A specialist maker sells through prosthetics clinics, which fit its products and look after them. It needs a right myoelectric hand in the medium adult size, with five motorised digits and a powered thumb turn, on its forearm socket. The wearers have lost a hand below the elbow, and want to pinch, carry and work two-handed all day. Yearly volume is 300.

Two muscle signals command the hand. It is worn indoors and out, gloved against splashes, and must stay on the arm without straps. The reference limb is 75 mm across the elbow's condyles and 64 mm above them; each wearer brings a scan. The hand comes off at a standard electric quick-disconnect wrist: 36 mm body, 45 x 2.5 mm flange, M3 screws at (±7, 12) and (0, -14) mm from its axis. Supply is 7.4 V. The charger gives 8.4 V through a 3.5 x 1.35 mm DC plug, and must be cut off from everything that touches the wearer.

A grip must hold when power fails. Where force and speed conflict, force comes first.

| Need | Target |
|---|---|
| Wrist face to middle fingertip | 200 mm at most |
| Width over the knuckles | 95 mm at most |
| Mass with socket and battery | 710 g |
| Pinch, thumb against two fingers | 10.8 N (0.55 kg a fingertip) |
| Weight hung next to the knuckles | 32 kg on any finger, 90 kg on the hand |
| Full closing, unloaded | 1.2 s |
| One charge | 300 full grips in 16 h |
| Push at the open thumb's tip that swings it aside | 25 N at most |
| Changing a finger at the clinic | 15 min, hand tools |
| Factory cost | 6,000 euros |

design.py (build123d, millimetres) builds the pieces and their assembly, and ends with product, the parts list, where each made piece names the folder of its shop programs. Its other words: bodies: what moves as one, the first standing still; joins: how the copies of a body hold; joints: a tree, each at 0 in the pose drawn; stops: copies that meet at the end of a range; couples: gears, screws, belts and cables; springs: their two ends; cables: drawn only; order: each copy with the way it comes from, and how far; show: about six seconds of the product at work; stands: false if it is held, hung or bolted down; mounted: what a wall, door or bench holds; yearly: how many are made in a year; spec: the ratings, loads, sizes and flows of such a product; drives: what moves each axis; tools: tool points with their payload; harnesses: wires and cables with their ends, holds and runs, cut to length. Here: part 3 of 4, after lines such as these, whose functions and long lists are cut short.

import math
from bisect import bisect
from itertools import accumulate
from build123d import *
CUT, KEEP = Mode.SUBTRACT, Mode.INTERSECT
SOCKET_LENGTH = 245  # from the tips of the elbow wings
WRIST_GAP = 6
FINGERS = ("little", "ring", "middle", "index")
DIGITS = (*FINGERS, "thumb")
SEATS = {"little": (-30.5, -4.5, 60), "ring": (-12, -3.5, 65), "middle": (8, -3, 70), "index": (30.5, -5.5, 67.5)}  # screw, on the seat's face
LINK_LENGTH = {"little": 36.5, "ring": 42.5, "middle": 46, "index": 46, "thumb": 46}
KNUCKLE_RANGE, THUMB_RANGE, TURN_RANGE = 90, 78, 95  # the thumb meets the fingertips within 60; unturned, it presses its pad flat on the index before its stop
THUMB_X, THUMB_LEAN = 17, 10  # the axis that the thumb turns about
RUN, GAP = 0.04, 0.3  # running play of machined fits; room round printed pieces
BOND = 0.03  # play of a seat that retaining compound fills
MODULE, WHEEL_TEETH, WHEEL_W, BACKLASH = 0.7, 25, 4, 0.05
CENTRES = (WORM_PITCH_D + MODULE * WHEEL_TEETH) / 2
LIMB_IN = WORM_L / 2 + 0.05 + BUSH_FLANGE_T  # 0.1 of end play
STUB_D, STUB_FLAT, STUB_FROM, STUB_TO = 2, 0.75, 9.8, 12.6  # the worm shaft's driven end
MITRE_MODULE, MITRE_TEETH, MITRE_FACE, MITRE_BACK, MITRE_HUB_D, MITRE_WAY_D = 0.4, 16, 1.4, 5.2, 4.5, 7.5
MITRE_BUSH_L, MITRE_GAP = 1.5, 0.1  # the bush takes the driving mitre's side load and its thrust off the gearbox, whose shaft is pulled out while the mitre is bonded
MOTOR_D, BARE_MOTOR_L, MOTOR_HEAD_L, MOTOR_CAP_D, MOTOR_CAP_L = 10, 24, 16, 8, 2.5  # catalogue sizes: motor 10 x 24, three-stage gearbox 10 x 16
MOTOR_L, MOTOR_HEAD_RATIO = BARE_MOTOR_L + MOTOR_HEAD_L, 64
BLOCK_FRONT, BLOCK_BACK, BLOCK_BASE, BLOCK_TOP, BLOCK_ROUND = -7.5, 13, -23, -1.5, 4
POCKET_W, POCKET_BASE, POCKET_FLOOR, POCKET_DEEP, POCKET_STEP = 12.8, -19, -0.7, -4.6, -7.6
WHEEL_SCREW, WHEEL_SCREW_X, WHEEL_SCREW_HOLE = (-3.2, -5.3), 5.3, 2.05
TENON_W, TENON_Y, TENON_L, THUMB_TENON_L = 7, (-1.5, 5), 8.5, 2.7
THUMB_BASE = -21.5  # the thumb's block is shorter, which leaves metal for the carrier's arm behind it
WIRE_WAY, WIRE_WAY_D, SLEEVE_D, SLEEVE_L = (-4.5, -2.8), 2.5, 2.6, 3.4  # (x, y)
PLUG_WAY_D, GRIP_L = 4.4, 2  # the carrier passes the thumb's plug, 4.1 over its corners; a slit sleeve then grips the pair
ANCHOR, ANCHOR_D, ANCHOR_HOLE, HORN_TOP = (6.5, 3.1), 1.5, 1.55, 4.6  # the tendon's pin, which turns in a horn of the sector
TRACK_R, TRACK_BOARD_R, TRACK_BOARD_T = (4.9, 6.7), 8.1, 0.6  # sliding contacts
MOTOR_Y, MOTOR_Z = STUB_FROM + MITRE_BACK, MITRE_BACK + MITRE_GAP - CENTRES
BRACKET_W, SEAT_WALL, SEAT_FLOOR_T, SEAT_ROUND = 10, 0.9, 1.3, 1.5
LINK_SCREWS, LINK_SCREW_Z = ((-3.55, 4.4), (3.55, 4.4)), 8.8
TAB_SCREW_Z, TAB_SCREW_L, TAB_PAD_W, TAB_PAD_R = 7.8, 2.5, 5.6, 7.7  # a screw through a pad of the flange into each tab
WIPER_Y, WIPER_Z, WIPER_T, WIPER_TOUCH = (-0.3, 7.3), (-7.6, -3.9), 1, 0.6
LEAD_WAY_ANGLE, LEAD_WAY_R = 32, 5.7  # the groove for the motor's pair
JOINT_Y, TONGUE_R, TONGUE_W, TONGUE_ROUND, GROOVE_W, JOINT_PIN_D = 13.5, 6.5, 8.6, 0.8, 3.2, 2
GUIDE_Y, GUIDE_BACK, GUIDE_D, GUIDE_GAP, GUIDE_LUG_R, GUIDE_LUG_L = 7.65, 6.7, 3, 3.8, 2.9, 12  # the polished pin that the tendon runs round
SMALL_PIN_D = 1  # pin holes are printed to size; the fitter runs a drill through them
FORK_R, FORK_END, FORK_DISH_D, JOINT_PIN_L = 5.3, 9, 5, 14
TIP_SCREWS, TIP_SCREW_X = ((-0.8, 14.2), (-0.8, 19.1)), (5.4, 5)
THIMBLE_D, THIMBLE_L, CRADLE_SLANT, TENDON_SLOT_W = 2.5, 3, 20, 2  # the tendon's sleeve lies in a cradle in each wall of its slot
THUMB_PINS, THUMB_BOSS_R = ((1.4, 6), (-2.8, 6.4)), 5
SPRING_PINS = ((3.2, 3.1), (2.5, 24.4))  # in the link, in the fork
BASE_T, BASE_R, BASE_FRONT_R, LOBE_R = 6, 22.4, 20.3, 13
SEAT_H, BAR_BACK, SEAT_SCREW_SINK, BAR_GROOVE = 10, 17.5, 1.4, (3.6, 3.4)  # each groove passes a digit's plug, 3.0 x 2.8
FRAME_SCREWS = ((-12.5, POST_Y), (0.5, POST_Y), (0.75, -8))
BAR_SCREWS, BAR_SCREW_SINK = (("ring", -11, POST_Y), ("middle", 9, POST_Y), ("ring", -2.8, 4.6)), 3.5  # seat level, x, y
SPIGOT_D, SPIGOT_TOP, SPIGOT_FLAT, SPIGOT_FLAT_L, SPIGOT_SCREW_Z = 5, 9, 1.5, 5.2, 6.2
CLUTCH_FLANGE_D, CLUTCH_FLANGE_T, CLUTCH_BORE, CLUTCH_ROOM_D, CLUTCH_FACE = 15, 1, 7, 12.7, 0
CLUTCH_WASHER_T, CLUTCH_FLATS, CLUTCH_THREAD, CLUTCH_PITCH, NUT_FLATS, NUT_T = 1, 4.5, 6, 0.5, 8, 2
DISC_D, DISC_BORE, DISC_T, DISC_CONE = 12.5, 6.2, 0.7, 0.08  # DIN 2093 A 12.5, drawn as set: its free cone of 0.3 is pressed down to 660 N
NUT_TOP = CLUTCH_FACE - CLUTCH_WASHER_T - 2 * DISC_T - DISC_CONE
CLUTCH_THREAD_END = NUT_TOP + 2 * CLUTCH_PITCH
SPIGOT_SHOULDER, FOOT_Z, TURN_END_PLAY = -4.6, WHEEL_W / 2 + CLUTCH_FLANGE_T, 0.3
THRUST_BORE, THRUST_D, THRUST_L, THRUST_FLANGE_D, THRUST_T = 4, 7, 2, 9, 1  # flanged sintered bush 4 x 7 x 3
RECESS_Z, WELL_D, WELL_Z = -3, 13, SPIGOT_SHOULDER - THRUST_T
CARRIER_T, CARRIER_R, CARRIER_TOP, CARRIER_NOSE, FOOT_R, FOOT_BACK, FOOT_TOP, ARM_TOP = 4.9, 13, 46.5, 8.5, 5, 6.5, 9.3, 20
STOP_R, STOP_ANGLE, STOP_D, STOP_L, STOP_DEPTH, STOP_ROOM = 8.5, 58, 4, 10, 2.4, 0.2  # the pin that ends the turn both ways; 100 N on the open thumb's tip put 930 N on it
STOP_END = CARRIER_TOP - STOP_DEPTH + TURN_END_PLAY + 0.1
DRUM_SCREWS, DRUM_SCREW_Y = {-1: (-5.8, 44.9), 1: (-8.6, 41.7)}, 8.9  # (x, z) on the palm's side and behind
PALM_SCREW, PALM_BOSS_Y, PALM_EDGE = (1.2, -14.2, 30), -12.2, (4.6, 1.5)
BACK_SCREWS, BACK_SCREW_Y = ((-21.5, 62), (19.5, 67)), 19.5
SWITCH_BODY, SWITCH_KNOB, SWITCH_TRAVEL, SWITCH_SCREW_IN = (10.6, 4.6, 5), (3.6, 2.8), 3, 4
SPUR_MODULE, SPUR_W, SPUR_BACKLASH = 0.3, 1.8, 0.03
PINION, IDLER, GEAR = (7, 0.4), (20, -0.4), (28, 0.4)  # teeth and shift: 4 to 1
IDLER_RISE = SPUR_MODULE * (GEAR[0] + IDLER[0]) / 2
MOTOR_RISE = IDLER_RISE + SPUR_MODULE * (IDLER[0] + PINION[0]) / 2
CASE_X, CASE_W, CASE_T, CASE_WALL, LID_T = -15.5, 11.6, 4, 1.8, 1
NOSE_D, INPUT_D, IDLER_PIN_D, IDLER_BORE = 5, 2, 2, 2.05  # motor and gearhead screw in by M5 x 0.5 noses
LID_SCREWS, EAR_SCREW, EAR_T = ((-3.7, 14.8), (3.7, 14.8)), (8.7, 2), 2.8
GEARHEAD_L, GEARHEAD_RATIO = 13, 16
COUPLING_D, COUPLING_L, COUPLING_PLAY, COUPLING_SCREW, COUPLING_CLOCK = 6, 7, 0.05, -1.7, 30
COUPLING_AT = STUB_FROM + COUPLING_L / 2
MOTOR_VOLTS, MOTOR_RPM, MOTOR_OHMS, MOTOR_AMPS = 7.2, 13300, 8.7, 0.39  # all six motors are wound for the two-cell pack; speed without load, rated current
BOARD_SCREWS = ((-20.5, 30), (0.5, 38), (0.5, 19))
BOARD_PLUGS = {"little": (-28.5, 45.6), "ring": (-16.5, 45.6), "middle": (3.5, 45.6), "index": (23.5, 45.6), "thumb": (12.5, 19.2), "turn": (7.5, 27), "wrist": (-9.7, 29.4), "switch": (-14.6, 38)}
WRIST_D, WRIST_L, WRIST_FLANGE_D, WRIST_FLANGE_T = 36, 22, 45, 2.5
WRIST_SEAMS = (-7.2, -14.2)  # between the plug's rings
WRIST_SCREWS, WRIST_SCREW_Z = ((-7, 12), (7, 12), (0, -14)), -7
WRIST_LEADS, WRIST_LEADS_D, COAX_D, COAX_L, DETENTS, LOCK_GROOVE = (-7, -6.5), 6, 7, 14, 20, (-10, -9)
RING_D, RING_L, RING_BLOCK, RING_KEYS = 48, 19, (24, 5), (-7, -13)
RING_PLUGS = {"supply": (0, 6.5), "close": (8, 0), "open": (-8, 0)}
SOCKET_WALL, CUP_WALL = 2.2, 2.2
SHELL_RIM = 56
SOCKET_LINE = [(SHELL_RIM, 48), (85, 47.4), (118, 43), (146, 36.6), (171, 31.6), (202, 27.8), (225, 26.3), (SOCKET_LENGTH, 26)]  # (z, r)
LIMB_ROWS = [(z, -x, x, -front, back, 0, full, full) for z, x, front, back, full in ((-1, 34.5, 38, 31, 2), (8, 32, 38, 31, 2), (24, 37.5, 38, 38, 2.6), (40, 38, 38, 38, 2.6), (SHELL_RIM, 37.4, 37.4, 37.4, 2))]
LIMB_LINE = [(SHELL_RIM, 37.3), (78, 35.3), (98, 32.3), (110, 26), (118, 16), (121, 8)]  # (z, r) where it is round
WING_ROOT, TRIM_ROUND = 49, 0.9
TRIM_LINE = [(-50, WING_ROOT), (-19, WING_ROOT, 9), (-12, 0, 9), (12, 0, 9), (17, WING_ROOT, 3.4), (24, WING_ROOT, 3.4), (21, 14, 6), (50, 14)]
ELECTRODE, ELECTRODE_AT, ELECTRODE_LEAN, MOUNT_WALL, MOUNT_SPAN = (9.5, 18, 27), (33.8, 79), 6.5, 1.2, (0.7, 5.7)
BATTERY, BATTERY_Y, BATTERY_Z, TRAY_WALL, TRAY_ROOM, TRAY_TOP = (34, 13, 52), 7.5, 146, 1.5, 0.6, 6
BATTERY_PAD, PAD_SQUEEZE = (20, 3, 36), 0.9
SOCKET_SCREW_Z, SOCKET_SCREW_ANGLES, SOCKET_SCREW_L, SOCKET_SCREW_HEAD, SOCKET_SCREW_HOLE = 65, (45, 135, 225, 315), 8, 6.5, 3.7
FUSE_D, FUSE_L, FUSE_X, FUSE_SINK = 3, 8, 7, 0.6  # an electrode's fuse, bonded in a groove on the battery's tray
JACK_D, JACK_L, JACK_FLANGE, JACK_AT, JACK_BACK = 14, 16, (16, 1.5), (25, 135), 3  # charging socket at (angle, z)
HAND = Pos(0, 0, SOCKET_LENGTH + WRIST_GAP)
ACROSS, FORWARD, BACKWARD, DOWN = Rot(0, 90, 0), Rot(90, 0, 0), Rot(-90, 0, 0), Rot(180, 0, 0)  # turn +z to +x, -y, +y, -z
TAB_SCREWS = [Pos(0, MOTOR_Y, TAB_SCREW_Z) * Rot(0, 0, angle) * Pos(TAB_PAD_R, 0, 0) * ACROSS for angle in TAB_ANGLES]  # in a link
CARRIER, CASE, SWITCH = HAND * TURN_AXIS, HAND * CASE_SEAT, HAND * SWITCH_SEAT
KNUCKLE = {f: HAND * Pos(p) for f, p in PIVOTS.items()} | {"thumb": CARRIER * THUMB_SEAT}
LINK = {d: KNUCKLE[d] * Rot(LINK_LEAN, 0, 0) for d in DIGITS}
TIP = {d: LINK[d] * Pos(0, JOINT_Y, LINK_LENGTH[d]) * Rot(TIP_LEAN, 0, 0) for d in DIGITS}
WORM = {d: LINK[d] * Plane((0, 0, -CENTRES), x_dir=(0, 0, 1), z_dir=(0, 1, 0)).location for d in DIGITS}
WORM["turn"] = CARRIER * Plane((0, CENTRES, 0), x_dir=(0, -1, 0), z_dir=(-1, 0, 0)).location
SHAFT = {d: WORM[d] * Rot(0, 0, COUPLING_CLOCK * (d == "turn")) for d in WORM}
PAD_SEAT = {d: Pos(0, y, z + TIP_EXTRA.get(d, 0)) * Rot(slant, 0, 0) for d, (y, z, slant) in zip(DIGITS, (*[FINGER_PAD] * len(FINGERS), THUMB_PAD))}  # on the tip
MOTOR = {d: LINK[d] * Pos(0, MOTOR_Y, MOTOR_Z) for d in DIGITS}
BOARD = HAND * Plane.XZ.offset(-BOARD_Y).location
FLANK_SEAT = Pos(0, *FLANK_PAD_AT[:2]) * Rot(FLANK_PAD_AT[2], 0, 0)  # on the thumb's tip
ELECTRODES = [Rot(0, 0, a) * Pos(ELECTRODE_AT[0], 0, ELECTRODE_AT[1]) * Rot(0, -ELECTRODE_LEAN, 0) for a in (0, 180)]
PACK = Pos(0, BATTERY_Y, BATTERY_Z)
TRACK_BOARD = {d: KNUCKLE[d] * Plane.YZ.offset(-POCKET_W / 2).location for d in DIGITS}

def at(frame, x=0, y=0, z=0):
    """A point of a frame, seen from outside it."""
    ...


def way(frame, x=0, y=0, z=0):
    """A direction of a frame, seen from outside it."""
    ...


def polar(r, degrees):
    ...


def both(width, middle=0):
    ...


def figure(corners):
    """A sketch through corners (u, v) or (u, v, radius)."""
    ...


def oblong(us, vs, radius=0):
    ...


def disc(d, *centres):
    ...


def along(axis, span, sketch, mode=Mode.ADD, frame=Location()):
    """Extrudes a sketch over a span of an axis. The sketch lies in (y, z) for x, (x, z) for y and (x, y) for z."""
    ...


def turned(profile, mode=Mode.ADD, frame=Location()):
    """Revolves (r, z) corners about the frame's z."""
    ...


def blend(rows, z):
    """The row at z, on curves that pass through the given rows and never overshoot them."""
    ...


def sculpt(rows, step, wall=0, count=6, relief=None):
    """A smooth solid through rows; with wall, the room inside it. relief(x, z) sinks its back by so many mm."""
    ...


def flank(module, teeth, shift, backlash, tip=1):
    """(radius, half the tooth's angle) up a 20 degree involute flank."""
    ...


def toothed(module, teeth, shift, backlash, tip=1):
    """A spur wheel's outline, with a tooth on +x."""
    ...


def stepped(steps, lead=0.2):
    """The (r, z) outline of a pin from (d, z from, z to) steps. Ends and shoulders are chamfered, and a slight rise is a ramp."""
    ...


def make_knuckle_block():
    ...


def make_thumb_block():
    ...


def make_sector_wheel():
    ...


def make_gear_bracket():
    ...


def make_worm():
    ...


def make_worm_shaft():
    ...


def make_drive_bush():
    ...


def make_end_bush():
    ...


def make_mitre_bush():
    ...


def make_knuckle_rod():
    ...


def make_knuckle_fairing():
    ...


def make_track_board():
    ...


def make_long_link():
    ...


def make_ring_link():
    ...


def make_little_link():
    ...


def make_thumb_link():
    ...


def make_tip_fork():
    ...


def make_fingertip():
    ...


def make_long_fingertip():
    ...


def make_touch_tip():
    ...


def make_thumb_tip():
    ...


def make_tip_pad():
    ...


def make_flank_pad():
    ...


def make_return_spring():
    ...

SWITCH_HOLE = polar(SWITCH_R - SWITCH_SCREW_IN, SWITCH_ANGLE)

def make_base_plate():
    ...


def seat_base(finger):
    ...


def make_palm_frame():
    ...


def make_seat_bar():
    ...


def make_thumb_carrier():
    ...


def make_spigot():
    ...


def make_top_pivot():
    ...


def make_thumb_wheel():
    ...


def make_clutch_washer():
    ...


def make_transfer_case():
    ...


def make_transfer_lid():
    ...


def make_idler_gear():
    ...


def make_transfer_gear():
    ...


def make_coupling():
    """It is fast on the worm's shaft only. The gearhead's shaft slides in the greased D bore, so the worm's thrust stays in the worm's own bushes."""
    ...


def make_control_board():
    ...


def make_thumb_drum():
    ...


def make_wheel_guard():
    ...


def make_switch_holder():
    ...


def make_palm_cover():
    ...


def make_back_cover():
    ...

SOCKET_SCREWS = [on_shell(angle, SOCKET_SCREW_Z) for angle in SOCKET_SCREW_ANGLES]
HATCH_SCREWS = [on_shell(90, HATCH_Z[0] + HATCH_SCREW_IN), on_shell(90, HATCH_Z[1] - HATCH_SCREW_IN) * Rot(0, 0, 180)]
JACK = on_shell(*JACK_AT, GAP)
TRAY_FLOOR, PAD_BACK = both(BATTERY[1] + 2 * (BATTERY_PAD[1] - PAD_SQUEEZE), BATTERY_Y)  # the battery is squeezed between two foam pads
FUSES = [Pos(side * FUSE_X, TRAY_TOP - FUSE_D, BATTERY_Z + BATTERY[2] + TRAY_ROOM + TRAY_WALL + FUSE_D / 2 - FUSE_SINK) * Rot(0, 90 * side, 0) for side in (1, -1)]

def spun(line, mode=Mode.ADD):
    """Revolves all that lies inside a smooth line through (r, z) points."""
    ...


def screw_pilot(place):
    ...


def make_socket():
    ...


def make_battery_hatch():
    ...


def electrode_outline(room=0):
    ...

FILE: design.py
def make_inner_socket():
    outside, rim = SOCKET_LINE[0][1], SOCKET_LINE[0][1] - SOCKET_WALL - 0.1
    pad_top, pad_r = blend(SOCKET_LINE, SOCKET_SCREW_Z + 4.5)
    pad = figure([(30, SHELL_RIM), (rim + 0.08, SHELL_RIM), (pad_r - SOCKET_WALL - 0.02, pad_top), (30, pad_top)])
    with BuildPart() as cup:
        # the brim, whose two wings spring 5.5 over the elbow with about 25 N each
        add(sculpt(LIMB_ROWS, 3, -CUP_WALL - 0.5))
        along("x", both(100), figure([*TRIM_LINE, (50, SHELL_RIM - 1), (-50, SHELL_RIM - 1)]), KEEP)
        spun([(r + CUP_WALL, z + CUP_WALL * (r < 30)) for z, r in LIMB_LINE])
        # a collar centres the shell, and four pads take its screws
        turned([(0, SHELL_RIM - 5), (39, SHELL_RIM - 5), (outside, SHELL_RIM - 1.2), (outside, SHELL_RIM), (rim, SHELL_RIM), (rim, SHELL_RIM + 2), (rim - 0.5, SHELL_RIM + 2.5),
                (rim - 1.5, SHELL_RIM + 2.5), (rim - 1.5, SHELL_RIM + 0.3), (0, SHELL_RIM + 0.3)])
        for angle, place in zip(SOCKET_SCREW_ANGLES, SOCKET_SCREWS):
            revolve(pad.moved(Rot(0, 0, angle - 6) * Plane.XZ.location), Axis.Z, 12)
            screw_pilot(place)
        # each electrode's window is framed on the outside only
        for place in ELECTRODES:
            along("x", (-2, MOUNT_SPAN[1]), electrode_outline(MOUNT_WALL + 1.5), frame=place)
            along("x", (-5, ELECTRODE[0]), electrode_outline(MOUNT_WALL), CUT, place)
        add(sculpt(LIMB_ROWS, 3), mode=CUT)
        spun([(r, z) for z, r in LIMB_LINE], CUT)
        fillet([edge for edge in cup.faces().filter_by(GeomType.BSPLINE).edges() if edge.bounding_box().max.Z < WING_ROOT + 0.1], TRIM_ROUND)
    return cup.part


# ================================================================ Bought units
def flatted_shaft(span, flat_span):
    along("z", span, disc(STUB_D))
    along("z", flat_span, oblong((STUB_FLAT, STUB_D), both(STUB_D)), CUT)


def make_gear_motor():
    r, cap = (MOTOR_D - 0.03) / 2, MOTOR_L - MOTOR_CAP_L
    with BuildPart() as case:
        turned([(STUB_D / 2 + 0.02, 0), (r - 0.2, 0), (r, 0.2), (r, MOTOR_HEAD_L - 0.2), (r - 0.2, MOTOR_HEAD_L), (r, MOTOR_HEAD_L + 0.2), (r, cap),
                (MOTOR_CAP_D / 2, cap), (MOTOR_CAP_D / 2, MOTOR_L), (0, MOTOR_L), (0, 4), (STUB_D / 2 + 0.02, 4)])
        along("z", (cap + 1, MOTOR_L - 0.5), oblong(both(1.6), (-LEAD_WAY_R - 0.4, 0)), frame=Rot(0, 0, -LEAD_WAY_ANGLE))  # solder tags
    return case.part


def make_gear_motor_shaft():
    with BuildPart() as shaft:
        flatted_shaft((-3, 3.95), (-3, -MITRE_GAP))
    return shaft.part


def make_mitre_gear():
    """The apex of the pitch cone is the origin; a tooth stands on +x."""
    cone = MITRE_MODULE * MITRE_TEETH / math.sqrt(2)
    toe, hub = 1 - MITRE_FACE / cone, (MITRE_HUB_D - 0.03) / 2
    on_cone = lambda rise, size=1: (size * (cone + rise) / math.sqrt(2), size * (rise - cone) / math.sqrt(2))
    virtual = MITRE_TEETH * math.sqrt(2)
    side = [polar(r, 180 / virtual - a) for r, a in flank(MITRE_MODULE, virtual, 0, 0.04, 1.3)]
    side = [(cone - 1.25 * MITRE_MODULE, side[0][1] * 0.9), *side]
    gap = lambda size: Wire.make_polygon([(on_cone(u - cone, size)[0], v * size, on_cone(u - cone, size)[1]) for u, v in [*side, *[(u, -v) for u, v in side[::-1]]]])
    heel, nose = on_cone(-2 * MITRE_MODULE), on_cone(-2 * MITRE_MODULE, toe)
    with BuildPart() as gear:
        turned([(0, -MITRE_BACK), (hub, -MITRE_BACK), (hub, heel[1]), heel, on_cone(MITRE_MODULE), on_cone(MITRE_MODULE, toe), nose, (0, nose[1])])
        with PolarLocations(0, MITRE_TEETH, 180 / MITRE_TEETH):
            add(Solid.make_loft([gap(toe - 0.05), gap(1.05)], ruled=True), mode=CUT)
        with BuildSketch():
            Circle((STUB_D + BOND) / 2)
            add(oblong((STUB_FLAT + BOND / 2, STUB_D), both(STUB_D)), mode=CUT)
        extrude(amount=-MITRE_BACK, mode=CUT)
    return gear.part


def make_wiper():
    face, reach = -BRACKET_W / 2, TRACK_BOARD_T - POCKET_W / 2
    with BuildPart() as wiper:
        along("x", (face, face + WIPER_T), oblong((WIPER_Y[0] + 0.05, WIPER_Y[1] - 0.05), (WIPER_Z[0] + 0.05, WIPER_Z[1] - 0.05), 1.1))
        for z in [z for r in TRACK_R for z in both(0.5, -r)]:  # two spring fingers to a track, at their working height
            along("z", both(0.35, z), figure([(face + 0.1, 5.5), (reach, WIPER_TOUCH + 0.3), (reach, WIPER_TOUCH - 0.3), (face - 0.2, 0), (face - 0.1, 0.15), (reach + 0.15, WIPER_TOUCH), (face + 0.1, 4.4)]))
    return wiper.part


def make_turning_motor():
    with BuildPart() as case:
        turned([(0.52, CASE_WALL - 0.1), (NOSE_D / 2, CASE_WALL - 0.1), (NOSE_D / 2, 0), (MOTOR_D / 2, 0), (MOTOR_D / 2, MOTOR_CAP_L - BARE_MOTOR_L),
                (MOTOR_CAP_D / 2, MOTOR_CAP_L - BARE_MOTOR_L), (MOTOR_CAP_D / 2, -BARE_MOTOR_L, 0.8), (0, -BARE_MOTOR_L), (0, -6), (0.52, -6)])
    return case.part


def make_turning_motor_pinion():
    with BuildPart() as shaft:
        along("z", (-5.95, CASE_WALL + 0.2), disc(1))
        along("z", (CASE_WALL + 0.1, CASE_WALL + 0.2 + SPUR_W), toothed(SPUR_MODULE, *PINION, SPUR_BACKLASH, 0.8))
    return shaft.part


def make_gearhead():
    with BuildPart() as case:
        turned([(1.03, CASE_WALL - 0.1), (NOSE_D / 2, CASE_WALL - 0.1), (NOSE_D / 2, 0), (MOTOR_D / 2, 0), (MOTOR_D / 2, -GEARHEAD_L, 0.3), (1.03, -GEARHEAD_L)])
    return case.part


def make_gearhead_input():
    # the shaft is 2 as sold; the play for the gear's retaining compound is drawn on it
    with BuildPart() as shaft:
        turned(stepped([(INPUT_D - BOND, -5, CASE_WALL + 0.2 + SPUR_W)], 0.1))
    return shaft.part


def make_gearhead_output():
    with BuildPart() as shaft:
        flatted_shaft((0.2, THUMB_X - COUPLING_AT - CASE_X - 5.5), (0.2, 4.5))
    return shaft.part


def tube(d, bore, length):
    with BuildPart() as piece:
        along("z", (0, length), disc(d))
        along("z", (0, length), disc(bore), CUT)
    return piece.part


def make_tendon_thimble():
    return tube(THIMBLE_D, 2.1, THIMBLE_L)


def make_wire_sleeve():
    return tube(SLEEVE_D, 2.2, SLEEVE_L)


def make_grip_sleeve():
    with BuildPart() as sleeve:
        add(tube(PLUG_WAY_D + 0.1, 1.65, GRIP_L))
        along("z", (0, GRIP_L), oblong(both(0.04), (-PLUG_WAY_D, 0)), CUT)
    return sleeve.part


def make_lead_sleeve():
    return tube(WRIST_LEADS_D + 0.2, 4.4, BASE_T)


def make_thrust_bush():
    with BuildPart() as piece:
        turned(stepped([(THRUST_D + 0.03, -THRUST_L, 0), (THRUST_FLANGE_D, 0, THRUST_T)]))  # s7
        along("z", (-THRUST_L, THRUST_T), disc(THRUST_BORE), CUT)
    return piece.part


def make_disc_spring():
    with BuildPart() as spring:
        turned([(DISC_D / 2, 0), (DISC_D / 2, DISC_T), (DISC_BORE / 2, DISC_CONE + DISC_T), (DISC_BORE / 2, DISC_CONE)])
    return spring.part


def make_clutch_nut():
    with BuildPart() as nut:
        with BuildSketch():
            RegularPolygon(NUT_FLATS / 2, 6, major_radius=False)
            Circle(CLUTCH_THREAD / 2, mode=CUT)
        extrude(amount=NUT_T)
    return nut.part


def make_switch():
    length, width, depth = SWITCH_BODY
    with BuildPart() as case:
        along("z", (-depth, 0), oblong(both(length), both(width)))
        along("z", (-1.5, 0), oblong(both(SWITCH_KNOB[0] + SWITCH_TRAVEL), both(SWITCH_KNOB[1] + 0.1)), CUT)
        for x in both(SWITCH_TRAVEL):
            along("z", (-depth - 1.5, -depth), oblong(both(1, x), both(0.4)))
    return case.part


def make_switch_slider():
    with BuildPart() as slider:
        along("z", (-1.45, 1.6), oblong(both(SWITCH_KNOB[0]), both(SWITCH_KNOB[1])))
        along("y", both(4), disc(0.4, *[(0.8 * k - 1.2, 1.6) for k in range(4)]), CUT)
    return slider.part


def make_wrist_plug():
    r, (low, high) = WRIST_D / 2, LOCK_GROOVE
    with BuildPart() as plug:
        turned([(0, 0), (WRIST_FLANGE_D / 2, 0), (WRIST_FLANGE_D / 2, -WRIST_FLANGE_T, 0.4), (r, -WRIST_FLANGE_T), (r, high), (r - 0.5, high), (r - 0.5, low), (r, low), (r, 1 - WRIST_L), (r - 1, -WRIST_L),
                (COAX_D / 2 + 0.03, -WRIST_L), (COAX_D / 2 + 0.03, COAX_L + 0.5 - WRIST_L), (0, COAX_L + 0.5 - WRIST_L)])
        for z in WRIST_SEAMS:
            turned([(r - GAP, z), (r + GAP, z + 2 * GAP), (r + GAP, z - 2 * GAP)], CUT)
        with Locations((0, 0, -16.5)), PolarLocations(r + 0.4, DETENTS, 9):
            Cylinder(1.4, 3.5, mode=CUT)
        with Locations((0, 0, -WRIST_FLANGE_T - 1.1)), PolarLocations(r, 8, 22.5):
            Cylinder(0.9, 2, rotation=(0, 90, 0), mode=CUT)
        along("z", (-WRIST_L, 0), disc(3.2, *WRIST_SCREWS), CUT)
        along("z", (-WRIST_L, WRIST_SCREW_Z), disc(5.8, *WRIST_SCREWS), CUT)
    return plug.part


def make_wrist_ring():
    floor, bore, (low, high) = WRIST_GAP - WRIST_L - 0.05, WRIST_D / 2 + 0.03, LOCK_GROOVE
    with BuildPart() as ring:
        turned([(bore, -0.6), (bore + 0.6, 0), (RING_D / 2, 0), (RING_D / 2, -RING_L, 0.2), (RING_BLOCK[0] / 2, -RING_L), (RING_BLOCK[0] / 2, -RING_L - RING_BLOCK[1]), (0, -RING_L - RING_BLOCK[1]),
                (0, floor + COAX_L), (COAX_D / 2, floor + COAX_L, 1), (COAX_D / 2, floor), (bore, floor)])
        turned([(r, WRIST_GAP + z) for r, z in ((bore - 0.5, low + 0.03), (bore + 1, low + 0.03), (bore + 1, high - 0.03), (bore - 0.5, high - 0.03))])  # the lock, engaged
        along("z", (-RING_L - RING_BLOCK[1], floor), disc(5.8, *WRIST_SCREWS), CUT)
        for z in RING_KEYS:  # keys for the bond
            turned([(RING_D / 2 - 1, z + 1), (RING_D, z + 1), (RING_D, z - 1), (RING_D / 2 - 1, z - 1)], CUT)
        for (x, y), size in zip(RING_PLUGS.values(), ((6.6, 3.6), (3.5, 6.1), (3.5, 6.1))):
            along("z", (-RING_L - RING_BLOCK[1], -RING_L - 1), oblong(both(size[0], x), both(size[1], y)), CUT)
    return ring.part


def make_electrode():
    with BuildPart() as electrode:
        along("x", (0.5, ELECTRODE[0]), electrode_outline())
        for z in (-9, 0, 9):
            along("x", (0, 0.5), oblong(both(12), both(4.5, z), 1))
    return electrode.part


def make_electrode_mount():
    with BuildPart() as mount:
        along("x", MOUNT_SPAN, electrode_outline(MOUNT_WALL + 0.1))
        along("x", MOUNT_SPAN, electrode_outline(-0.1), CUT)
    return mount.part


def make_electrode_fuse():
    return dowel(FUSE_D, FUSE_L)


def make_battery():
    with BuildPart() as pack:
        along("z", (0, BATTERY[2]), oblong(both(BATTERY[0]), both(BATTERY[1]), 2.5))
    return pack.part


def make_battery_pad():
    with BuildPart() as pad:
        along("y", (-BATTERY_PAD[1], 0), oblong(both(BATTERY_PAD[0]), both(BATTERY_PAD[2])))
    return pad.part


def make_charging_socket():
    """Its face stands outside the shell and takes a DC plug 3.5 x 1.35 x 9.5; the battery plugs into its back."""
    flange, face = JACK_FLANGE
    with BuildPart() as jack:
        turned([(0, -JACK_L), (JACK_D / 2, -JACK_L, 0.5), (JACK_D / 2, 0), (flange / 2, 0), (flange / 2, face, 0.8), (1.85, face), (1.85, face - 9.5), (0.65, face - 9.5), (0.65, face - 1), (0, face - 1)])
        along("z", (-JACK_L, 6 - JACK_L), oblong(both(3.6, JACK_BACK), both(6.6)), CUT)
    return jack.part


# ================================================================ Standard parts
def screw(d, length, head, key, top, lobed=False):
    """head: its (r, z) outline from the shank to the axis. key: over the flats of a hexagon socket, or over the points of a six-lobed one."""
    with BuildPart() as piece:
        turned([(0, -length), (0.38 * d, -length), (d / 2, 0.12 * d - length), *head])
        with BuildSketch(Plane.XY.offset(top)):
            if lobed:
                add(figure([(*polar(key * (0.3 if k % 2 else 0.57), 30 * k), key * (0.17 if k % 2 else 0.055)) for k in range(12)]))
            else:
                RegularPolygon(key / 2, 6, major_radius=False)
        extrude(amount=-0.4 * d, mode=CUT)
    return piece.part


def cap_screw(d, length, lobes=0):
    head_d, key = {1.6: (3, 1.5), 2: (3.8, 1.5), 3: (5.5, 2.5)}[d]
    return screw(d, length, [(d / 2, 0), (head_d / 2, 0), (head_d / 2, d, 0.1 * d), (0, d)], lobes or key, d, lobes > 0)


def button_screw(d, length):
    head_d, high, key = {2.5: (4.7, 1.4, 2.4), 3: (5.7, 1.65, 2.8)}[d]  # T8, T10
    return screw(d, length, [(d / 2, 0), (head_d / 2, 0), (head_d / 2, 0.2 * high), (0.3 * head_d, high, 0.8), (0, high)], key, high, lobed=True)


def flat_screw(d, length, head_d, key):
    return screw(d, length, [(d / 2, (d - head_d) / 2), (head_d / 2, 0), (0, 0)], key, 0)


def set_screw(d, length):
    return screw(d, length, [(d / 2, 0), (0, 0)], 0.45 * d, 0)


def dowel(d, length):
    with BuildPart() as pin:
        turned(stepped([(d, 0, length)], 0.1 * d))
    return pin.part


def make_seat_screw():
    return button_screw(3, 10)


def make_sector_screw():
    return cap_screw(2, 12, lobes=1.75)  # T6


def make_link_screw():
    return cap_screw(1.6, 8)


def make_tip_screw():
    return flat_screw(2, 8, 4, 1.3)


def make_long_tip_screw():
    return flat_screw(2, 10, 4, 1.3)


def make_holder_screw():
    return flat_screw(2, 10, 4, 1.3)


def make_socket_screw():
    return flat_screw(3.5, SOCKET_SCREW_L, SOCKET_SCREW_HEAD, 2)


def make_thumb_screw():
    return flat_screw(3, 6, 6.72, 2)


def make_frame_screw():
    return flat_screw(3, 12, 6.72, 2)


def make_chassis_screw():
    return cap_screw(3, 12)


def make_cover_screw():
    return button_screw(2.5, 6)


def make_drum_screw():
    return flat_screw(1.6, 5, 3, 0.9)


def make_tab_screw():
    return flat_screw(1.6, TAB_SCREW_L, 3, 0.9)


def make_board_screw():
    return cap_screw(2, 6)


def make_lid_screw():
    return cap_screw(1.6, 4)


def make_spigot_screw():
    return set_screw(4, 5)


def make_coupling_screw():
    return set_screw(2, 2.5)


def make_joint_pin():
    return dowel(JOINT_PIN_D, JOINT_PIN_L)


def make_thumb_pin():
    return dowel(JOINT_PIN_D, 12)


def make_link_pin():
    return dowel(SMALL_PIN_D, 8)


def make_tendon_guide():
    return dowel(GUIDE_D, 8)


def make_anchor_pin():
    return dowel(ANCHOR_D, WHEEL_W)


def make_fork_pin():
    return dowel(SMALL_PIN_D, 6)


def make_stop_pin():
    return dowel(STOP_D, STOP_L)


def make_idler_pin():
    return dowel(IDLER_PIN_D, 4)


SPRING_LINE = Pos(0, *SPRING_PINS[0]) * Rot(math.degrees(math.atan2(SPRING_PINS[0][0] - SPRING_PINS[1][0], SPRING_PINS[1][1] - SPRING_PINS[0][1])), 0, 0) * Pos(0, 0, SMALL_PIN_D / 2)
SPUR_Z = CASE_WALL + 0.2

if __name__ == "__main__":
    knuckle, sector, bracket, worm, worm_shaft, rod = make_knuckle_block(), make_sector_wheel(), make_gear_bracket(), make_worm(), make_worm_shaft(), make_knuckle_rod()
    drive_bush, end_bush, mitre, motor, motor_shaft, fairing = make_drive_bush(), make_end_bush(), make_mitre_gear(), make_gear_motor(), make_gear_motor_shaft(), make_knuckle_fairing()
    track_board, wiper, anchor_pin, long_link, guide, spring = make_track_board(), make_wiper(), make_anchor_pin(), make_long_link(), make_tendon_guide(), make_return_spring()
    fork, short_tip, pad, electrode, sleeve = make_tip_fork(), make_fingertip(), make_tip_pad(), make_electrode(), make_wire_sleeve()
    seat_screw, sector_screw, link_screw, tip_screw, frame_screw = make_seat_screw(), make_sector_screw(), make_link_screw(), make_tip_screw(), make_frame_screw()
    chassis_screw, cover_screw, drum_screw, board_screw, lid_screw = make_chassis_screw(), make_cover_screw(), make_drum_screw(), make_board_screw(), make_lid_screw()
    coupling_screw, joint_pin, thumb_pin, link_pin, fork_pin = make_coupling_screw(), make_joint_pin(), make_thumb_pin(), make_link_pin(), make_fork_pin()

    mitre_bush, thimble, socket_screw, long_tip_screw = make_mitre_bush(), make_tendon_thimble(), make_socket_screw(), make_long_tip_screw()
    electrode_mount, disc_spring, battery_pad, tab_screw, fuse = make_electrode_mount(), make_disc_spring(), make_battery_pad(), make_tab_screw(), make_electrode_fuse()

    assembly = Compound(children=[
        Location() * make_socket(),  # Socket-1
        Location() * make_inner_socket(),  # Inner socket-1
        Location() * make_battery_hatch(),  # Battery hatch-1
        *[place * socket_screw for place in SOCKET_SCREWS + HATCH_SCREWS],  # Socket screw
        *[place * electrode for place in ELECTRODES],  # Electrode
        *[place * electrode_mount for place in ELECTRODES],  # Electrode mount
        *[place * fuse for place in FUSES],  # Electrode fuse
        *[Pos(0, y, BATTERY_Z + BATTERY[2] / 2) * battery_pad for y in (PAD_BACK, TRAY_FLOOR + BATTERY_PAD[1])],  # Battery pad
        PACK * make_battery(),  # Battery-1
        JACK * make_charging_socket(),  # Charging socket-1
        Pos(0, 0, SOCKET_LENGTH) * make_wrist_ring(),  # Wrist ring-1
        HAND * make_wrist_plug(),  # Wrist plug-1
        HAND * make_base_plate(),  # Base plate-1
        HAND * make_palm_frame(),  # Palm frame-1
        HAND * make_seat_bar(),  # Seat bar-1
        HAND * make_palm_cover(),  # Palm cover-1
        HAND * make_back_cover(),  # Back cover-1
        HAND * make_wheel_guard(),  # Wheel guard-1
        BOARD * make_control_board(),  # Control board-1
        SWITCH * make_switch_holder(),  # Switch holder-1
        SWITCH * Pos(0, 0, -1) * make_switch(),  # Switch-1
        SWITCH * Pos(SWITCH_TRAVEL / 2, 0, -1) * make_switch_slider(),  # Switch slider-1
        HAND * Pos(SWITCH_HOLE) * DOWN * make_holder_screw(),  # Holder screw-1
        *[HAND * Pos(x, y, WRIST_SCREW_Z) * DOWN * chassis_screw for x, y in WRIST_SCREWS],  # Chassis screw
        *[HAND * Pos(x, y, seat_base(f) + SEAT_H - BAR_SCREW_SINK) * chassis_screw for f, x, y in BAR_SCREWS],  # Chassis screw
        *[HAND * Pos(p) * DOWN * frame_screw for p in FRAME_SCREWS],  # Frame screw
        *[HAND * Pos(x, y + SEAT_SCREW_SINK, z) * FORWARD * seat_screw for x, y, z in SEATS.values()],  # Seat screw
        HAND * Pos(PALM_SCREW) * FORWARD * cover_screw,  # Cover screw-1
        *[HAND * Pos(x, BACK_SCREW_Y, z) * BACKWARD * cover_screw for x, z in BACK_SCREWS],  # Cover screw
        *[BOARD * Pos(*p, 0) * DOWN * board_screw for p in BOARD_SCREWS],  # Board screw
        CASE * make_transfer_case(),  # Transfer case-1
        CASE * Pos(EAR_SCREW[0], EAR_T, EAR_SCREW[1]) * BACKWARD * board_screw,  # Board screw-4
        CASE * Pos(0, 0, CASE_T) * make_transfer_lid(),  # Transfer lid-1
        *[CASE * Pos(*p, CASE_T + LID_T) * lid_screw for p in LID_SCREWS],  # Lid screw
        CASE * Pos(0, MOTOR_RISE) * make_turning_motor(),  # Turning motor-1
        CASE * Pos(0, MOTOR_RISE) * Rot(0, 0, -90) * make_turning_motor_pinion(),  # Turning motor pinion-1
        CASE * Pos(0, IDLER_RISE) * make_idler_pin(),  # Idler pin-1
        CASE * Pos(0, IDLER_RISE, SPUR_Z) * Rot(0, 0, 90 + 180 / IDLER[0]) * make_idler_gear(),  # Idler gear-1
        CASE * Pos(0, 0, SPUR_Z) * Rot(0, 0, 90) * make_transfer_gear(),  # Transfer gear-1
        CASE * make_gearhead(),  # Gearhead-1
        CASE * make_gearhead_input(),  # Gearhead input-1
        SHAFT["turn"] * Pos(0, 0, COUPLING_AT) * make_gearhead_output(),  # Gearhead output-1
        SHAFT["turn"] * Pos(0, 0, COUPLING_AT) * make_coupling(),  # Coupling-1
        SHAFT["turn"] * Pos(STUB_FLAT + 2.5, 0, COUPLING_AT + COUPLING_SCREW) * ACROSS * coupling_screw,  # Coupling screw-1
        CARRIER * Pos(0, 0, WELL_Z) * make_thrust_bush(),  # Thrust bush-1
        CARRIER * Rot(0, 0, 180) * make_spigot(),  # Spigot-1
        CARRIER * Rot(0, 0, 90) * make_thumb_wheel(),  # Thumb wheel-1
        CARRIER * Pos(0, 0, CLUTCH_FACE) * DOWN * make_clutch_washer(),  # Clutch washer-1
        *[CARRIER * Pos(0, 0, CLUTCH_FACE - CLUTCH_WASHER_T - k * DISC_T) * DOWN * disc_spring for k in range(2)],  # Disc spring
        CARRIER * Pos(0, 0, NUT_TOP) * DOWN * make_clutch_nut(),  # Clutch nut-1
        CARRIER * make_thumb_carrier(),  # Thumb carrier-1
        CARRIER * Pos(-SPIGOT_FLAT - 5, 0, SPIGOT_SCREW_Z) * Rot(0, -90, 0) * make_spigot_screw(),  # Spigot screw-1
        CARRIER * make_top_pivot(),  # Top pivot-1
        CARRIER * Pos(*polar(STOP_R, STOP_ANGLE), STOP_END) * make_stop_pin(),  # Stop pin-1
        CARRIER * make_thumb_drum(),  # Thumb drum-1
        *[CARRIER * Pos(x, side * DRUM_SCREW_Y, z) * Rot(-90 * side, 0, 0) * drum_screw for side, (x, z) in DRUM_SCREWS.items()],  # Drum screw
        KNUCKLE["thumb"] * make_thumb_block(),  # Thumb block-1
        KNUCKLE["thumb"] * Pos(0, sum(TENON_Y) / 2, THUMB_BASE - CARRIER_T) * DOWN * make_thumb_screw(),  # Thumb screw-1
        *[KNUCKLE[d] * Pos(*WIRE_WAY, BLOCK_BASE + 0.3) * sleeve for d in DIGITS],  # Wire sleeve
        KNUCKLE["thumb"] * Pos(*WIRE_WAY, THUMB_BASE - CARRIER_T) * make_grip_sleeve(),  # Grip sleeve-1
        HAND * Pos(WRIST_LEADS) * make_lead_sleeve(),  # Lead sleeve-1
        *[KNUCKLE[f] * knuckle for f in FINGERS],  # Knuckle block
        *[TRACK_BOARD[d] * track_board for d in DIGITS],  # Track board
        *[LINK[d] * ACROSS * sector for d in DIGITS],  # Sector wheel
        *[KNUCKLE[d] * Pos(WHEEL_SCREW_X, *WHEEL_SCREW) * ACROSS * sector_screw for d in DIGITS],  # Sector screw
        *[LINK[f] * Pos(-WHEEL_W / 2, *ANCHOR) * ACROSS * anchor_pin for f in FINGERS],  # Anchor pin
        *[LINK[d] * bracket for d in DIGITS],  # Gear bracket
        *[LINK[d] * ACROSS * rod for d in DIGITS],  # Knuckle rod
        *[LINK[d] * fairing for d in DIGITS],  # Knuckle fairing
        *[LINK[d] * wiper for d in DIGITS],  # Wiper
        *[place * worm for place in WORM.values()],  # Worm
        *[place * worm_shaft for place in SHAFT.values()],  # Worm shaft
        *[place * Pos(0, 0, -LIMB_IN) * end_bush for place in WORM.values()],  # End bush
        *[place * Pos(0, 0, LIMB_IN) * DOWN * drive_bush for place in WORM.values()],  # Drive bush
        CARRIER * Pos(0, 0, CARRIER_TOP) * drive_bush,  # Drive bush-7
        *[SHAFT[d] * Pos(0, 0, MOTOR_Y) * mitre for d in DIGITS],  # Mitre gear
        *[LINK[d] * Pos(0, MOTOR_Y, -CENTRES) * Rot(0, 0, 180 / MITRE_TEETH) * DOWN * mitre for d in DIGITS],  # Mitre gear
        *[MOTOR[d] * mitre_bush for d in DIGITS],  # Mitre bush
        *[MOTOR[d] * motor for d in DIGITS],  # Gear motor
        *[MOTOR[d] * Rot(0, 0, 180 / MITRE_TEETH) * motor_shaft for d in DIGITS],  # Gear motor shaft
        LINK["little"] * make_little_link(),  # Little link-1
        LINK["ring"] * make_ring_link(),  # Ring link-1
        *[LINK[f] * long_link for f in ("middle", "index")],  # Long link
        LINK["thumb"] * make_thumb_link(),  # Thumb link-1
        *[LINK[d] * Pos(*p, LINK_SCREW_Z) * link_screw for d in DIGITS for p in LINK_SCREWS],  # Link screw
        *[LINK[d] * place * tab_screw for d in DIGITS for place in TAB_SCREWS],  # Tab screw
        *[LINK[f] * Pos(-4, GUIDE_Y, LINK_LENGTH[f] - GUIDE_BACK) * ACROSS * guide for f in FINGERS],  # Tendon guide
        *[TIP[f] * Pos(-4, *SPRING_PINS[0]) * ACROSS * link_pin for f in FINGERS],  # Link pin
        *[TIP[f] * Pos(-3, *SPRING_PINS[1]) * ACROSS * fork_pin for f in FINGERS],  # Fork pin
        *[TIP[f] * SPRING_LINE * spring for f in FINGERS],  # Return spring
        *[TIP[f] * Pos(-7, 0, 0) * ACROSS * joint_pin for f in FINGERS],  # Joint pin
        *[TIP[f] * fork for f in FINGERS],  # Tip fork
        *[TIP[f] * Pos(-THIMBLE_L / 2, *TIP_SCREWS[0]) * ACROSS * thimble for f in FINGERS],  # Tendon thimble
        *[TIP[f] * short_tip for f in ("little", "ring")],  # Fingertip
        TIP["middle"] * make_long_fingertip(),  # Long fingertip-1
        TIP["index"] * make_touch_tip(),  # Touch tip-1
        TIP["thumb"] * make_thumb_tip(),  # Thumb tip-1
        *[TIP["thumb"] * Pos(-6, *p) * ACROSS * thumb_pin for p in THUMB_PINS],  # Thumb pin
        *[TIP[d] * Pos(TIP_SCREW_X[0], *TIP_SCREWS[0]) * ACROSS * long_tip_screw for d in DIGITS],  # Long tip screw
        *[TIP[d] * Pos(TIP_SCREW_X[1], *TIP_SCREWS[1]) * ACROSS * tip_screw for d in DIGITS],  # Tip screw
        *[TIP[d] * PAD_SEAT[d] * pad for d in DIGITS if d != "index"],  # Tip pad
        TIP["index"] * PAD_SEAT["index"] * pad,  # Touch pad-1
        TIP["thumb"] * FLANK_SEAT * make_flank_pad(),  # Flank pad-1
    ])


# ================================================================ Product
DARK, BLACK, PALE, SKIN, SILVER = "#3d404b plastic", "#2c2e36 plastic", "#d3cfcf paint", "#d6ae96 paint", "anodised aluminium"
MADE = {
    ("aluminium 7075-T6", SILVER): ["Knuckle block", "Thumb block", "Gear bracket", "Base plate", "Transfer case"],
    ("titanium Ti-6Al-4V", "grey titanium"): ["Palm frame", "Seat bar"],
    ("aluminium 7075-T6", "black anodised"): ["Thumb carrier"],
    ("stainless steel 304", "stainless steel"): ["Transfer lid"],
    ("stainless steel 303", "stainless steel"): ["Coupling", "Transfer gear"],
    ("stainless steel 420", "stainless steel"): ["Worm", "Worm shaft", "Knuckle rod", "Spigot", "Top pivot"],
    ("phosphor bronze", "bronze"): ["Sector wheel", "Thumb wheel", "Drive bush", "End bush", "Mitre bush", "Idler gear"],
    ("stainless spring steel 301", "stainless steel"): ["Return spring", "Clutch washer"],
    ("PA12", DARK): ["Palm cover", "Back cover", "Thumb drum", "Wheel guard", "Switch holder", "Knuckle fairing", "Long link", "Ring link", "Little link", "Thumb link", "Tip fork", "Fingertip", "Long fingertip", "Thumb tip"],
    ("PA12", PALE): ["Touch tip"],
    ("PA12", SKIN): ["Inner socket", "Socket", "Battery hatch"],
    ("rubber NBR", "#50545f rubber"): ["Tip pad", "Flank pad"],
    ("FR4", "green"): ["Control board", "Track board"],
}
# All machine screws and set screws are put in with medium threadlocker, for which the joins have no word
STANDARD = {"Seat screw": "ISO7380 M3x10 TX", "Sector screw": "ISO4762 M2x12 TX", "Thumb screw": "ISO10642 M3x6", "Frame screw": "ISO10642 M3x12",
            "Cover screw": "ISO7380 M2.5x6 TX", "Board screw": "ISO4762 M2x6", "Lid screw": "ISO4762 M1.6x4", "Spigot screw": "ISO4026 M4x5", "Coupling screw": "ISO4026 M2x2.5",
            "Idler pin": "ISO2338 2x4", "Anchor pin": "ISO2338 1.5x4"}
BARE_MOTOR = f"coreless DC motor 10 x 24, {MOTOR_VOLTS} V, 1.5 W, {MOTOR_RPM} rpm, 5.1 mNm/A, {MOTOR_OHMS} ohm, rated 2 mNm at {MOTOR_AMPS} A"
GEAR_MOTOR = f"gear motor 10 x 40: {BARE_MOTOR}, with three-stage planetary gearbox {MOTOR_HEAD_RATIO}:1 for 15000 rpm short-time input, and flatted shaft cut to 3"
TURNING_MOTOR = f"{BARE_MOTOR}, with 7-tooth pinion module 0.3"
# The gearhead gives 12 mNm to turn the thumb, and 134 mNm for 0.3 s at a stop: it must be the all-steel kind, as those with plastic or sintered wheels bear only 50.
GEARHEAD = "all-steel planetary gearbox 10 mm, two stages, 16:1, 200 mNm short-time, with input shaft"
WRIST = "electric quick-disconnect prosthetic wrist 36 mm, with ball detent brake and four-pole coaxial slip ring"
SLIDE_SWITCH = "slide switch SPST 12 V 0.3 A, 3 mm travel, with detent and solder lugs"


def bought(name, material, finish, grams, *threads):
    return {"bought": name, "material": material, "finish": finish, "grams": grams} | ({"threads": list(threads)} if threads else {})


def thread(d, pitch, top, bottom):
    return {"male": True, "d": d, "pitch": pitch, "from": [0, 0, top], "to": [0, 0, bottom]}


PIECES = {name: {"folder": name.lower().replace(" ", "_"), "material": material, "finish": finish} for (material, finish), names in MADE.items() for name in names}
PIECES |= {"Touch pad": PIECES["Tip pad"] | {"finish": "#d3cfcf rubber"}}
PIECES["Spigot"] |= {"threads": [thread(CLUTCH_THREAD, CLUTCH_PITCH, SPIGOT_SHOULDER, CLUTCH_THREAD_END)]}
PIECES |= {name: {"bought": size, "finish": "stainless steel"} for name, size in STANDARD.items()}
PIECES |= {
    "Link screw": {"bought": "ISO4762 M1.6x8", "finish": "blackened steel"},
    "Chassis screw": {"bought": "ISO4762 M3x12", "finish": "blackened steel"},  # class 12.9
    "Socket screw": bought("countersunk thread-forming screw for plastics 3.5 x 8", "stainless steel", "stainless steel", 0.6, thread(3.5, -1.3, -1.5, -SOCKET_SCREW_L)),
    "Tip screw": bought("countersunk thread-forming screw for plastics 2 x 8", "stainless steel", "stainless steel", 0.2, thread(2, -0.8, -1, -8)),
    **{name: bought("countersunk thread-forming screw for plastics 2 x 10", "stainless steel", "stainless steel", 0.25, thread(2, -0.8, -1, -10)) for name in ("Long tip screw", "Holder screw")},
    "Drum screw": bought("countersunk screw ISO 7046 M1.6 x 5", "steel", "blackened steel", 0.1, thread(1.6, 0.35, -0.7, -5)),
    "Tab screw": bought("countersunk screw M1.6 x 2.5", "steel", "blackened steel", 0.05, thread(1.6, 0.35, -0.7, -TAB_SCREW_L)),
    "Stop pin": bought("hardened dowel pin 4 m6 x 10, ISO 8734", "stainless steel 420", "stainless steel", 0.96),
    "Joint pin": bought("hardened pin 2 x 14, knurled at one end", "stainless steel 420", "stainless steel", 0.34),
    "Tendon guide": bought("hardened and polished pin 3 x 8, knurled at one end", "stainless steel 420", "stainless steel", 0.43),
    "Tendon thimble": bought("spacer sleeve 2.1 x 2.5 x 3", "stainless steel", "stainless steel", 0.03),
    "Thumb pin": bought("knurled pin 2 x 12", "stainless steel", "stainless steel", 0.29),
    "Link pin": bought("knurled pin 1 x 8", "stainless steel", "stainless steel", 0.05),
    "Fork pin": bought("knurled pin 1 x 6", "stainless steel", "stainless steel", 0.04),
    "Gear motor": bought(GEAR_MOTOR, "steel", "steel", 17),
    "Gear motor shaft": bought(GEAR_MOTOR, "stainless steel", "stainless steel", 0.17),
    "Mitre gear": bought("hardened mitre bevel gear, module 0.4, 16 teeth, 2 mm D bore, ground hub", "steel", "blackened steel", 0.35),
    "Wiper": bought("two-way slip-ring brush block, twin gold-alloy fingers of 0.15 N, 1.8 mm pitch, 2 A, 0.4 mm preload", "LCP plastic", "black plastic", 0.05),
    "Disc spring": bought("disc spring DIN 2093 A, 12.5 x 6.2 x 0.7, 660 N", "spring steel 51CrV4", "phosphated, dark grey", 0.51),
    "Clutch nut": bought("thin nut M6 x 0.5, hexagon 8, 2 thick", "stainless steel", "stainless steel", 0.45, thread(CLUTCH_THREAD, CLUTCH_PITCH, 0, NUT_T) | {"male": False}),
    "Turning motor": bought(TURNING_MOTOR, "steel", "blackened steel", 8.5, thread(NOSE_D, 0.5, 0, CASE_WALL - 0.1)),
    "Turning motor pinion": bought(TURNING_MOTOR, "steel", "steel", 0.1),
    "Gearhead": bought(GEARHEAD, "steel", "stainless steel", 6.4, thread(NOSE_D, 0.5, 0, CASE_WALL - 0.1)),
    "Gearhead input": bought(GEARHEAD, "steel", "steel", 0.25),
    "Gearhead output": bought(GEARHEAD, "steel", "steel", 0.35),
    "Wire sleeve": bought("thin-wall PTFE sleeving 2.2 x 2.6, against chafing", "PTFE", "black plastic", 0.011),
    "Grip sleeve": bought("silicone tube 1.6 x 4.5 x 2, slit along one side", "silicone", "black rubber", 0.03),
    "Lead sleeve": bought("silicone grommet sleeve 4.4 x 6.2 x 6", "silicone", "black rubber", 0.1),
    "Thrust bush": bought("flanged sintered bush 4 x 7 x 3, flange 9 x 1", "sintered bronze SINT-A50, oil-soaked", "bronze", 0.7),
    "Switch": bought(SLIDE_SWITCH, "zinc steel", BLACK, 0.5),
    "Switch slider": bought(SLIDE_SWITCH, "pom", BLACK, 0.05),
    "Wrist plug": bought(WRIST, "stainless steel", "stainless steel", 90),
    "Wrist ring": bought(WRIST, "aluminium and steel", "blackened steel", 45),
    "Electrode": bought("myoelectric skin electrode with amplifier, 6 to 8.4 V, 0.5 mA, 27 x 18 x 9.5", "ABS and titanium", "grey plastic", 4.5),
    "Electrode mount": bought("silicone suspension frame for a 27 x 18 electrode", "silicone", "grey rubber", 0.7),
    "Electrode fuse": bought("axial subminiature fuse 2.4 x 7, quick, 62 mA, 125 V, in shrink sleeve", "ceramic and epoxy", "green plastic", 0.2),
    "Battery": bought("lithium-polymer battery pack 2S, 7.4 V, 1.3 Ah, 6.5 A, with protection and balancing board, 5 A resettable fuse and thermistor", "cells in shrink sleeve", "blue plastic", 50),
    "Battery pad": bought("foam pad 36 x 20 x 3, adhesive on one side", "foam", "grey foam", 0.2),
    # The plug of the maker's 8.4 V charger throws both leads of the pack over from hand and electrodes straight to the plug, so it charges to 4.2 V a cell; without the plug the pin is dead.
    "Charging socket": bought("sealed prosthetic charging socket, DC 3.5 x 1.35, with plug-operated two-pole 5 A changeover contact for both leads, battery socket and output lead", "PBT and brass", BLACK, 3),
}

NUMBER = {d: n for n, d in enumerate(WORM, 1)}
BLOCK_OF = {f: f"Knuckle block-{NUMBER[f]}" for f in FINGERS} | {"thumb": "Thumb block-1"}
LINK_OF = dict(zip(DIGITS, ("Little link-1", "Ring link-1", "Long link-1", "Long link-2", "Thumb link-1")))
TIP_OF = dict(zip(DIGITS, ("Fingertip-1", "Fingertip-2", "Long fingertip-1", "Touch tip-1", "Thumb tip-1")))
PAD_OF = dict(zip(DIGITS, ("Tip pad-1", "Tip pad-2", "Tip pad-3", "Touch pad-1", "Tip pad-4")))
PLUG_OF = {name: f"J{n}" for n, name in enumerate(BOARD_PLUGS, 1)}
ROOT_OF = {f: "palm" for f in FINGERS} | {"thumb": "carrier"}


def of(digit, *pieces):
    """That digit's copy of each piece."""
    return [f"{piece}-{NUMBER[digit]}" for piece in pieces]


def share(digit, piece, places):
    """That digit's copies of a piece that it has in several places."""
    return copies(piece, len(places) * (NUMBER[digit] - 1) + 1, len(places) * NUMBER[digit])


def copies(piece, first, last):
    return [f"{piece}-{n}" for n in range(first, last + 1)]


def one(*pieces):
    return [f"{piece}-1" for piece in pieces]


def hinge(name, on, frame, axis, travel=None):
    return {"name": name, "type": "hinge", "on": on, "moves": name, "at": at(frame), "axis": way(frame, *axis)} | ({"range": [0, travel]} if travel else {})


def couple(follows, drive, ratio, between, **how):
    return {"follows": follows, "drive": drive, "ratio": ratio, "between": between, **how}


def put(names, frame, side, travel=25, **how):
    return {"put": [names] if isinstance(names, str) else names, "from": way(frame, *side), "travel": travel, **how}


def group(name, *steps):
    return {"group": name, "steps": list(steps)}


X, Y, Z, MINUS_X, MINUS_Y, MINUS_Z = (1, 0, 0), (0, 1, 0), (0, 0, 1), (-1, 0, 0), (0, -1, 0), (0, 0, -1)

BODIES = {
    "forearm": one("Socket", "Inner socket", "Wrist ring", "Battery", "Battery hatch", "Charging socket") + copies("Battery pad", 1, 2) + copies("Electrode", 1, 2) + copies("Electrode mount", 1, 2)
               + copies("Electrode fuse", 1, 2) + copies("Socket screw", 1, 6),
    "palm": [*one("Wrist plug", "Base plate", "Palm frame", "Seat bar", "Palm cover", "Back cover", "Wheel guard", "Control board", "Switch holder", "Switch", "Holder screw", "Transfer case",
                  "Transfer lid", "Turning motor", "Idler pin", "Gearhead", "Thrust bush", "Top pivot", "Stop pin", "Lead sleeve"), *of("turn", "End bush", "Drive bush"), *copies("Chassis screw", 1, 6),
             *copies("Frame screw", 1, 3), *copies("Seat screw", 1, 4), *copies("Cover screw", 1, 3), *copies("Board screw", 1, 4), *copies("Lid screw", 1, 2)],
    "carrier": [*one("Thumb carrier", "Spigot", "Thumb wheel", "Spigot screw", "Thumb drum", "Thumb screw", "Grip sleeve", "Clutch washer", "Clutch nut"), "Drive bush-7",
                *copies("Drum screw", 1, 2), *copies("Disc spring", 1, 2)],
    "turn worm": [*of("turn", "Worm", "Worm shaft"), *one("Coupling", "Gearhead output", "Coupling screw")],
    "turn gear": one("Transfer gear", "Gearhead input"),
    "turn idler": one("Idler gear"),
    "turn motor": one("Turning motor pinion"),
    "switch": one("Switch slider"),
}
JOINTS = [
    hinge("wrist", "forearm", HAND, Z) | {"moves": "palm", "holds_by": one("Wrist ring", "Wrist plug")},
    hinge("thumb turn", "palm", CARRIER, MINUS_Z, TURN_RANGE) | {"moves": "carrier"},
    hinge("turn worm", "palm", WORM["turn"], Z),
    hinge("turn gear", "palm", CASE, Z),
    hinge("turn idler", "palm", CASE * Pos(0, IDLER_RISE, SPUR_Z), Z),
    hinge("turn motor", "palm", CASE * Pos(0, MOTOR_RISE), Z),
    {"name": "switch", "type": "slide", "on": "palm", "moves": "switch", "at": at(SWITCH), "axis": way(SWITCH, *X), "range": [-SWITCH_TRAVEL, 0], "holds_by": one("Switch", "Switch slider")},
]
COUPLES = [
    couple("turn worm", "thumb turn", WHEEL_TEETH, ["Worm-6", "Thumb wheel-1"]),
    couple("turn gear", "turn worm", GEARHEAD_RATIO, one("Gearhead input", "Gearhead output"), unit=True),
    couple("turn idler", "turn gear", -GEAR[0] / IDLER[0], one("Idler gear", "Transfer gear")),
    couple("turn motor", "turn idler", -IDLER[0] / PINION[0], one("Turning motor pinion", "Idler gear")),
]
JOINS = [
    [*one("Wrist ring", "Socket"), "glue"], [*one("Battery pad", "Battery hatch"), "glue"], ["Battery pad-2", "Socket-1", "glue"], [*one("Charging socket", "Socket"), "glue"],
    *[[f"Electrode mount-{n}", other, "press"] for n in (1, 2) for other in (f"Electrode-{n}", "Inner socket-1")], *[[name, "Socket-1", "glue"] for name in copies("Electrode fuse", 1, 2)],
    [*one("Switch", "Switch holder"), "glue"], [*one("Wheel guard", "Base plate"), "glue"], [*one("Thrust bush", "Base plate"), "press"], [*one("Top pivot", "Palm frame"), "press"],
    ["Drive bush-7", "Thumb carrier-1", "press"], [*one("Transfer gear", "Gearhead input"), "glue"],
    [*one("Idler pin", "Transfer case"), "press"],  # m6 in H7 is a light drive fit; lid and motor shut the pin in
    [*one("Grip sleeve", "Thumb carrier"), "press"], [*one("Lead sleeve", "Base plate"), "press"], [*one("Stop pin", "Palm frame"), "press"],
    [*of("turn", "Worm", "Worm shaft"), "press"], *[[name, "Base plate-1", "press"] for name in of("turn", "End bush", "Drive bush")],
]
# Worms, mitres and bushes are packed with PTFE gear grease. At friction 0.12 a worm with its thrust face passes 0.3.
# Digits and turn have the same reduction. Each has its rated torque at the motor's rated current, its peak at the bridge's limit, and its unloaded speed at the winding's own voltage.
# The thumb's clutch slips at 1320 N x 0.12 x (5.7 + 5) mm = 1.7 Nm, so 18 N at its tip push it round; the nut is set to that torque and locked.
DRIVE_SPEED = round(MOTOR_RPM / 60 * 360 / (MOTOR_HEAD_RATIO * WHEEL_TEETH))
DRIVES = [{"joint": "thumb turn", "by": one("Turning motor", "Turning motor pinion"), "rated": 0.62, "peak": 0.98, "speed": DRIVE_SPEED, "brake": True}]
STOPS = [{"joint": "thumb turn", "at": angle, "between": one("Thumb carrier", "Stop pin")} for angle in (0, TURN_RANGE)]
SPRINGS, TENDONS = [], []

for d in DIGITS:
    stroke = THUMB_RANGE if d == "thumb" else KNUCKLE_RANGE
    BODIES[ROOT_OF[d]] += [BLOCK_OF[d], *of(d, "Track board", "Wire sleeve", "Sector wheel", "Sector screw")]
    BODIES[d] = [*of(d, "Gear bracket", "Knuckle rod", "Knuckle fairing", "Wiper", "End bush", "Drive bush", "Mitre bush", "Gear motor"), LINK_OF[d], *share(d, "Link screw", LINK_SCREWS), *share(d, "Tab screw", TAB_SCREWS)]
    BODIES[f"{d} worm"] = of(d, "Worm", "Worm shaft", "Mitre gear")
    BODIES[f"{d} motor"] = [*of(d, "Gear motor shaft"), f"Mitre gear-{NUMBER[d] + len(DIGITS)}"]
    JOINTS += [hinge(d, ROOT_OF[d], KNUCKLE[d], X, stroke), hinge(f"{d} worm", d, WORM[d], Z), hinge(f"{d} motor", d, MOTOR[d], Z)]
    COUPLES += [couple(f"{d} worm", d, WHEEL_TEETH, of(d, "Worm", "Sector wheel")), couple(f"{d} motor", f"{d} worm", 1, [BODIES[f"{d} motor"][1], *of(d, "Mitre gear")])]
    DRIVES.append({"joint": d, "by": of(d, "Gear motor", "Gear motor shaft"), "rated": 0.64, "peak": 1.2, "speed": DRIVE_SPEED, "brake": True})
    STOPS += [{"joint": d, "at": angle, "between": [*of(d, "Gear bracket"), BLOCK_OF[d]]} for angle in (0, stroke)]
    JOINS += [[*of(d, name, "Gear bracket"), how] for name, how in (("End bush", "press"), ("Drive bush", "press"), ("Knuckle rod", "press"), ("Gear motor", "glue"), ("Mitre bush", "glue"), ("Wiper", "glue"), ("Knuckle fairing", "glue"))]
    JOINS += [[*of(d, "Worm", "Worm shaft"), "press"], [*of(d, "Mitre gear", "Worm shaft"), "glue"], [*BODIES[f"{d} motor"], "glue"]]  # a mitre slides over its flat up to the shoulder
    JOINS += [[*of(d, "Track board"), BLOCK_OF[d], "glue"], [*of(d, "Wire sleeve"), BLOCK_OF[d], "press"], [PAD_OF[d], TIP_OF[d], "glue"]]

BODIES["thumb"] += [TIP_OF["thumb"], PAD_OF["thumb"], "Flank pad-1", *of("thumb", "Long tip screw", "Tip screw"), *copies("Thumb pin", 1, 2)]
JOINS += [[pin, piece, "press"] for pin in copies("Thumb pin", 1, 2) for piece in one("Thumb link", "Thumb tip")] + [[*one("Flank pad", "Thumb tip"), "glue"]]
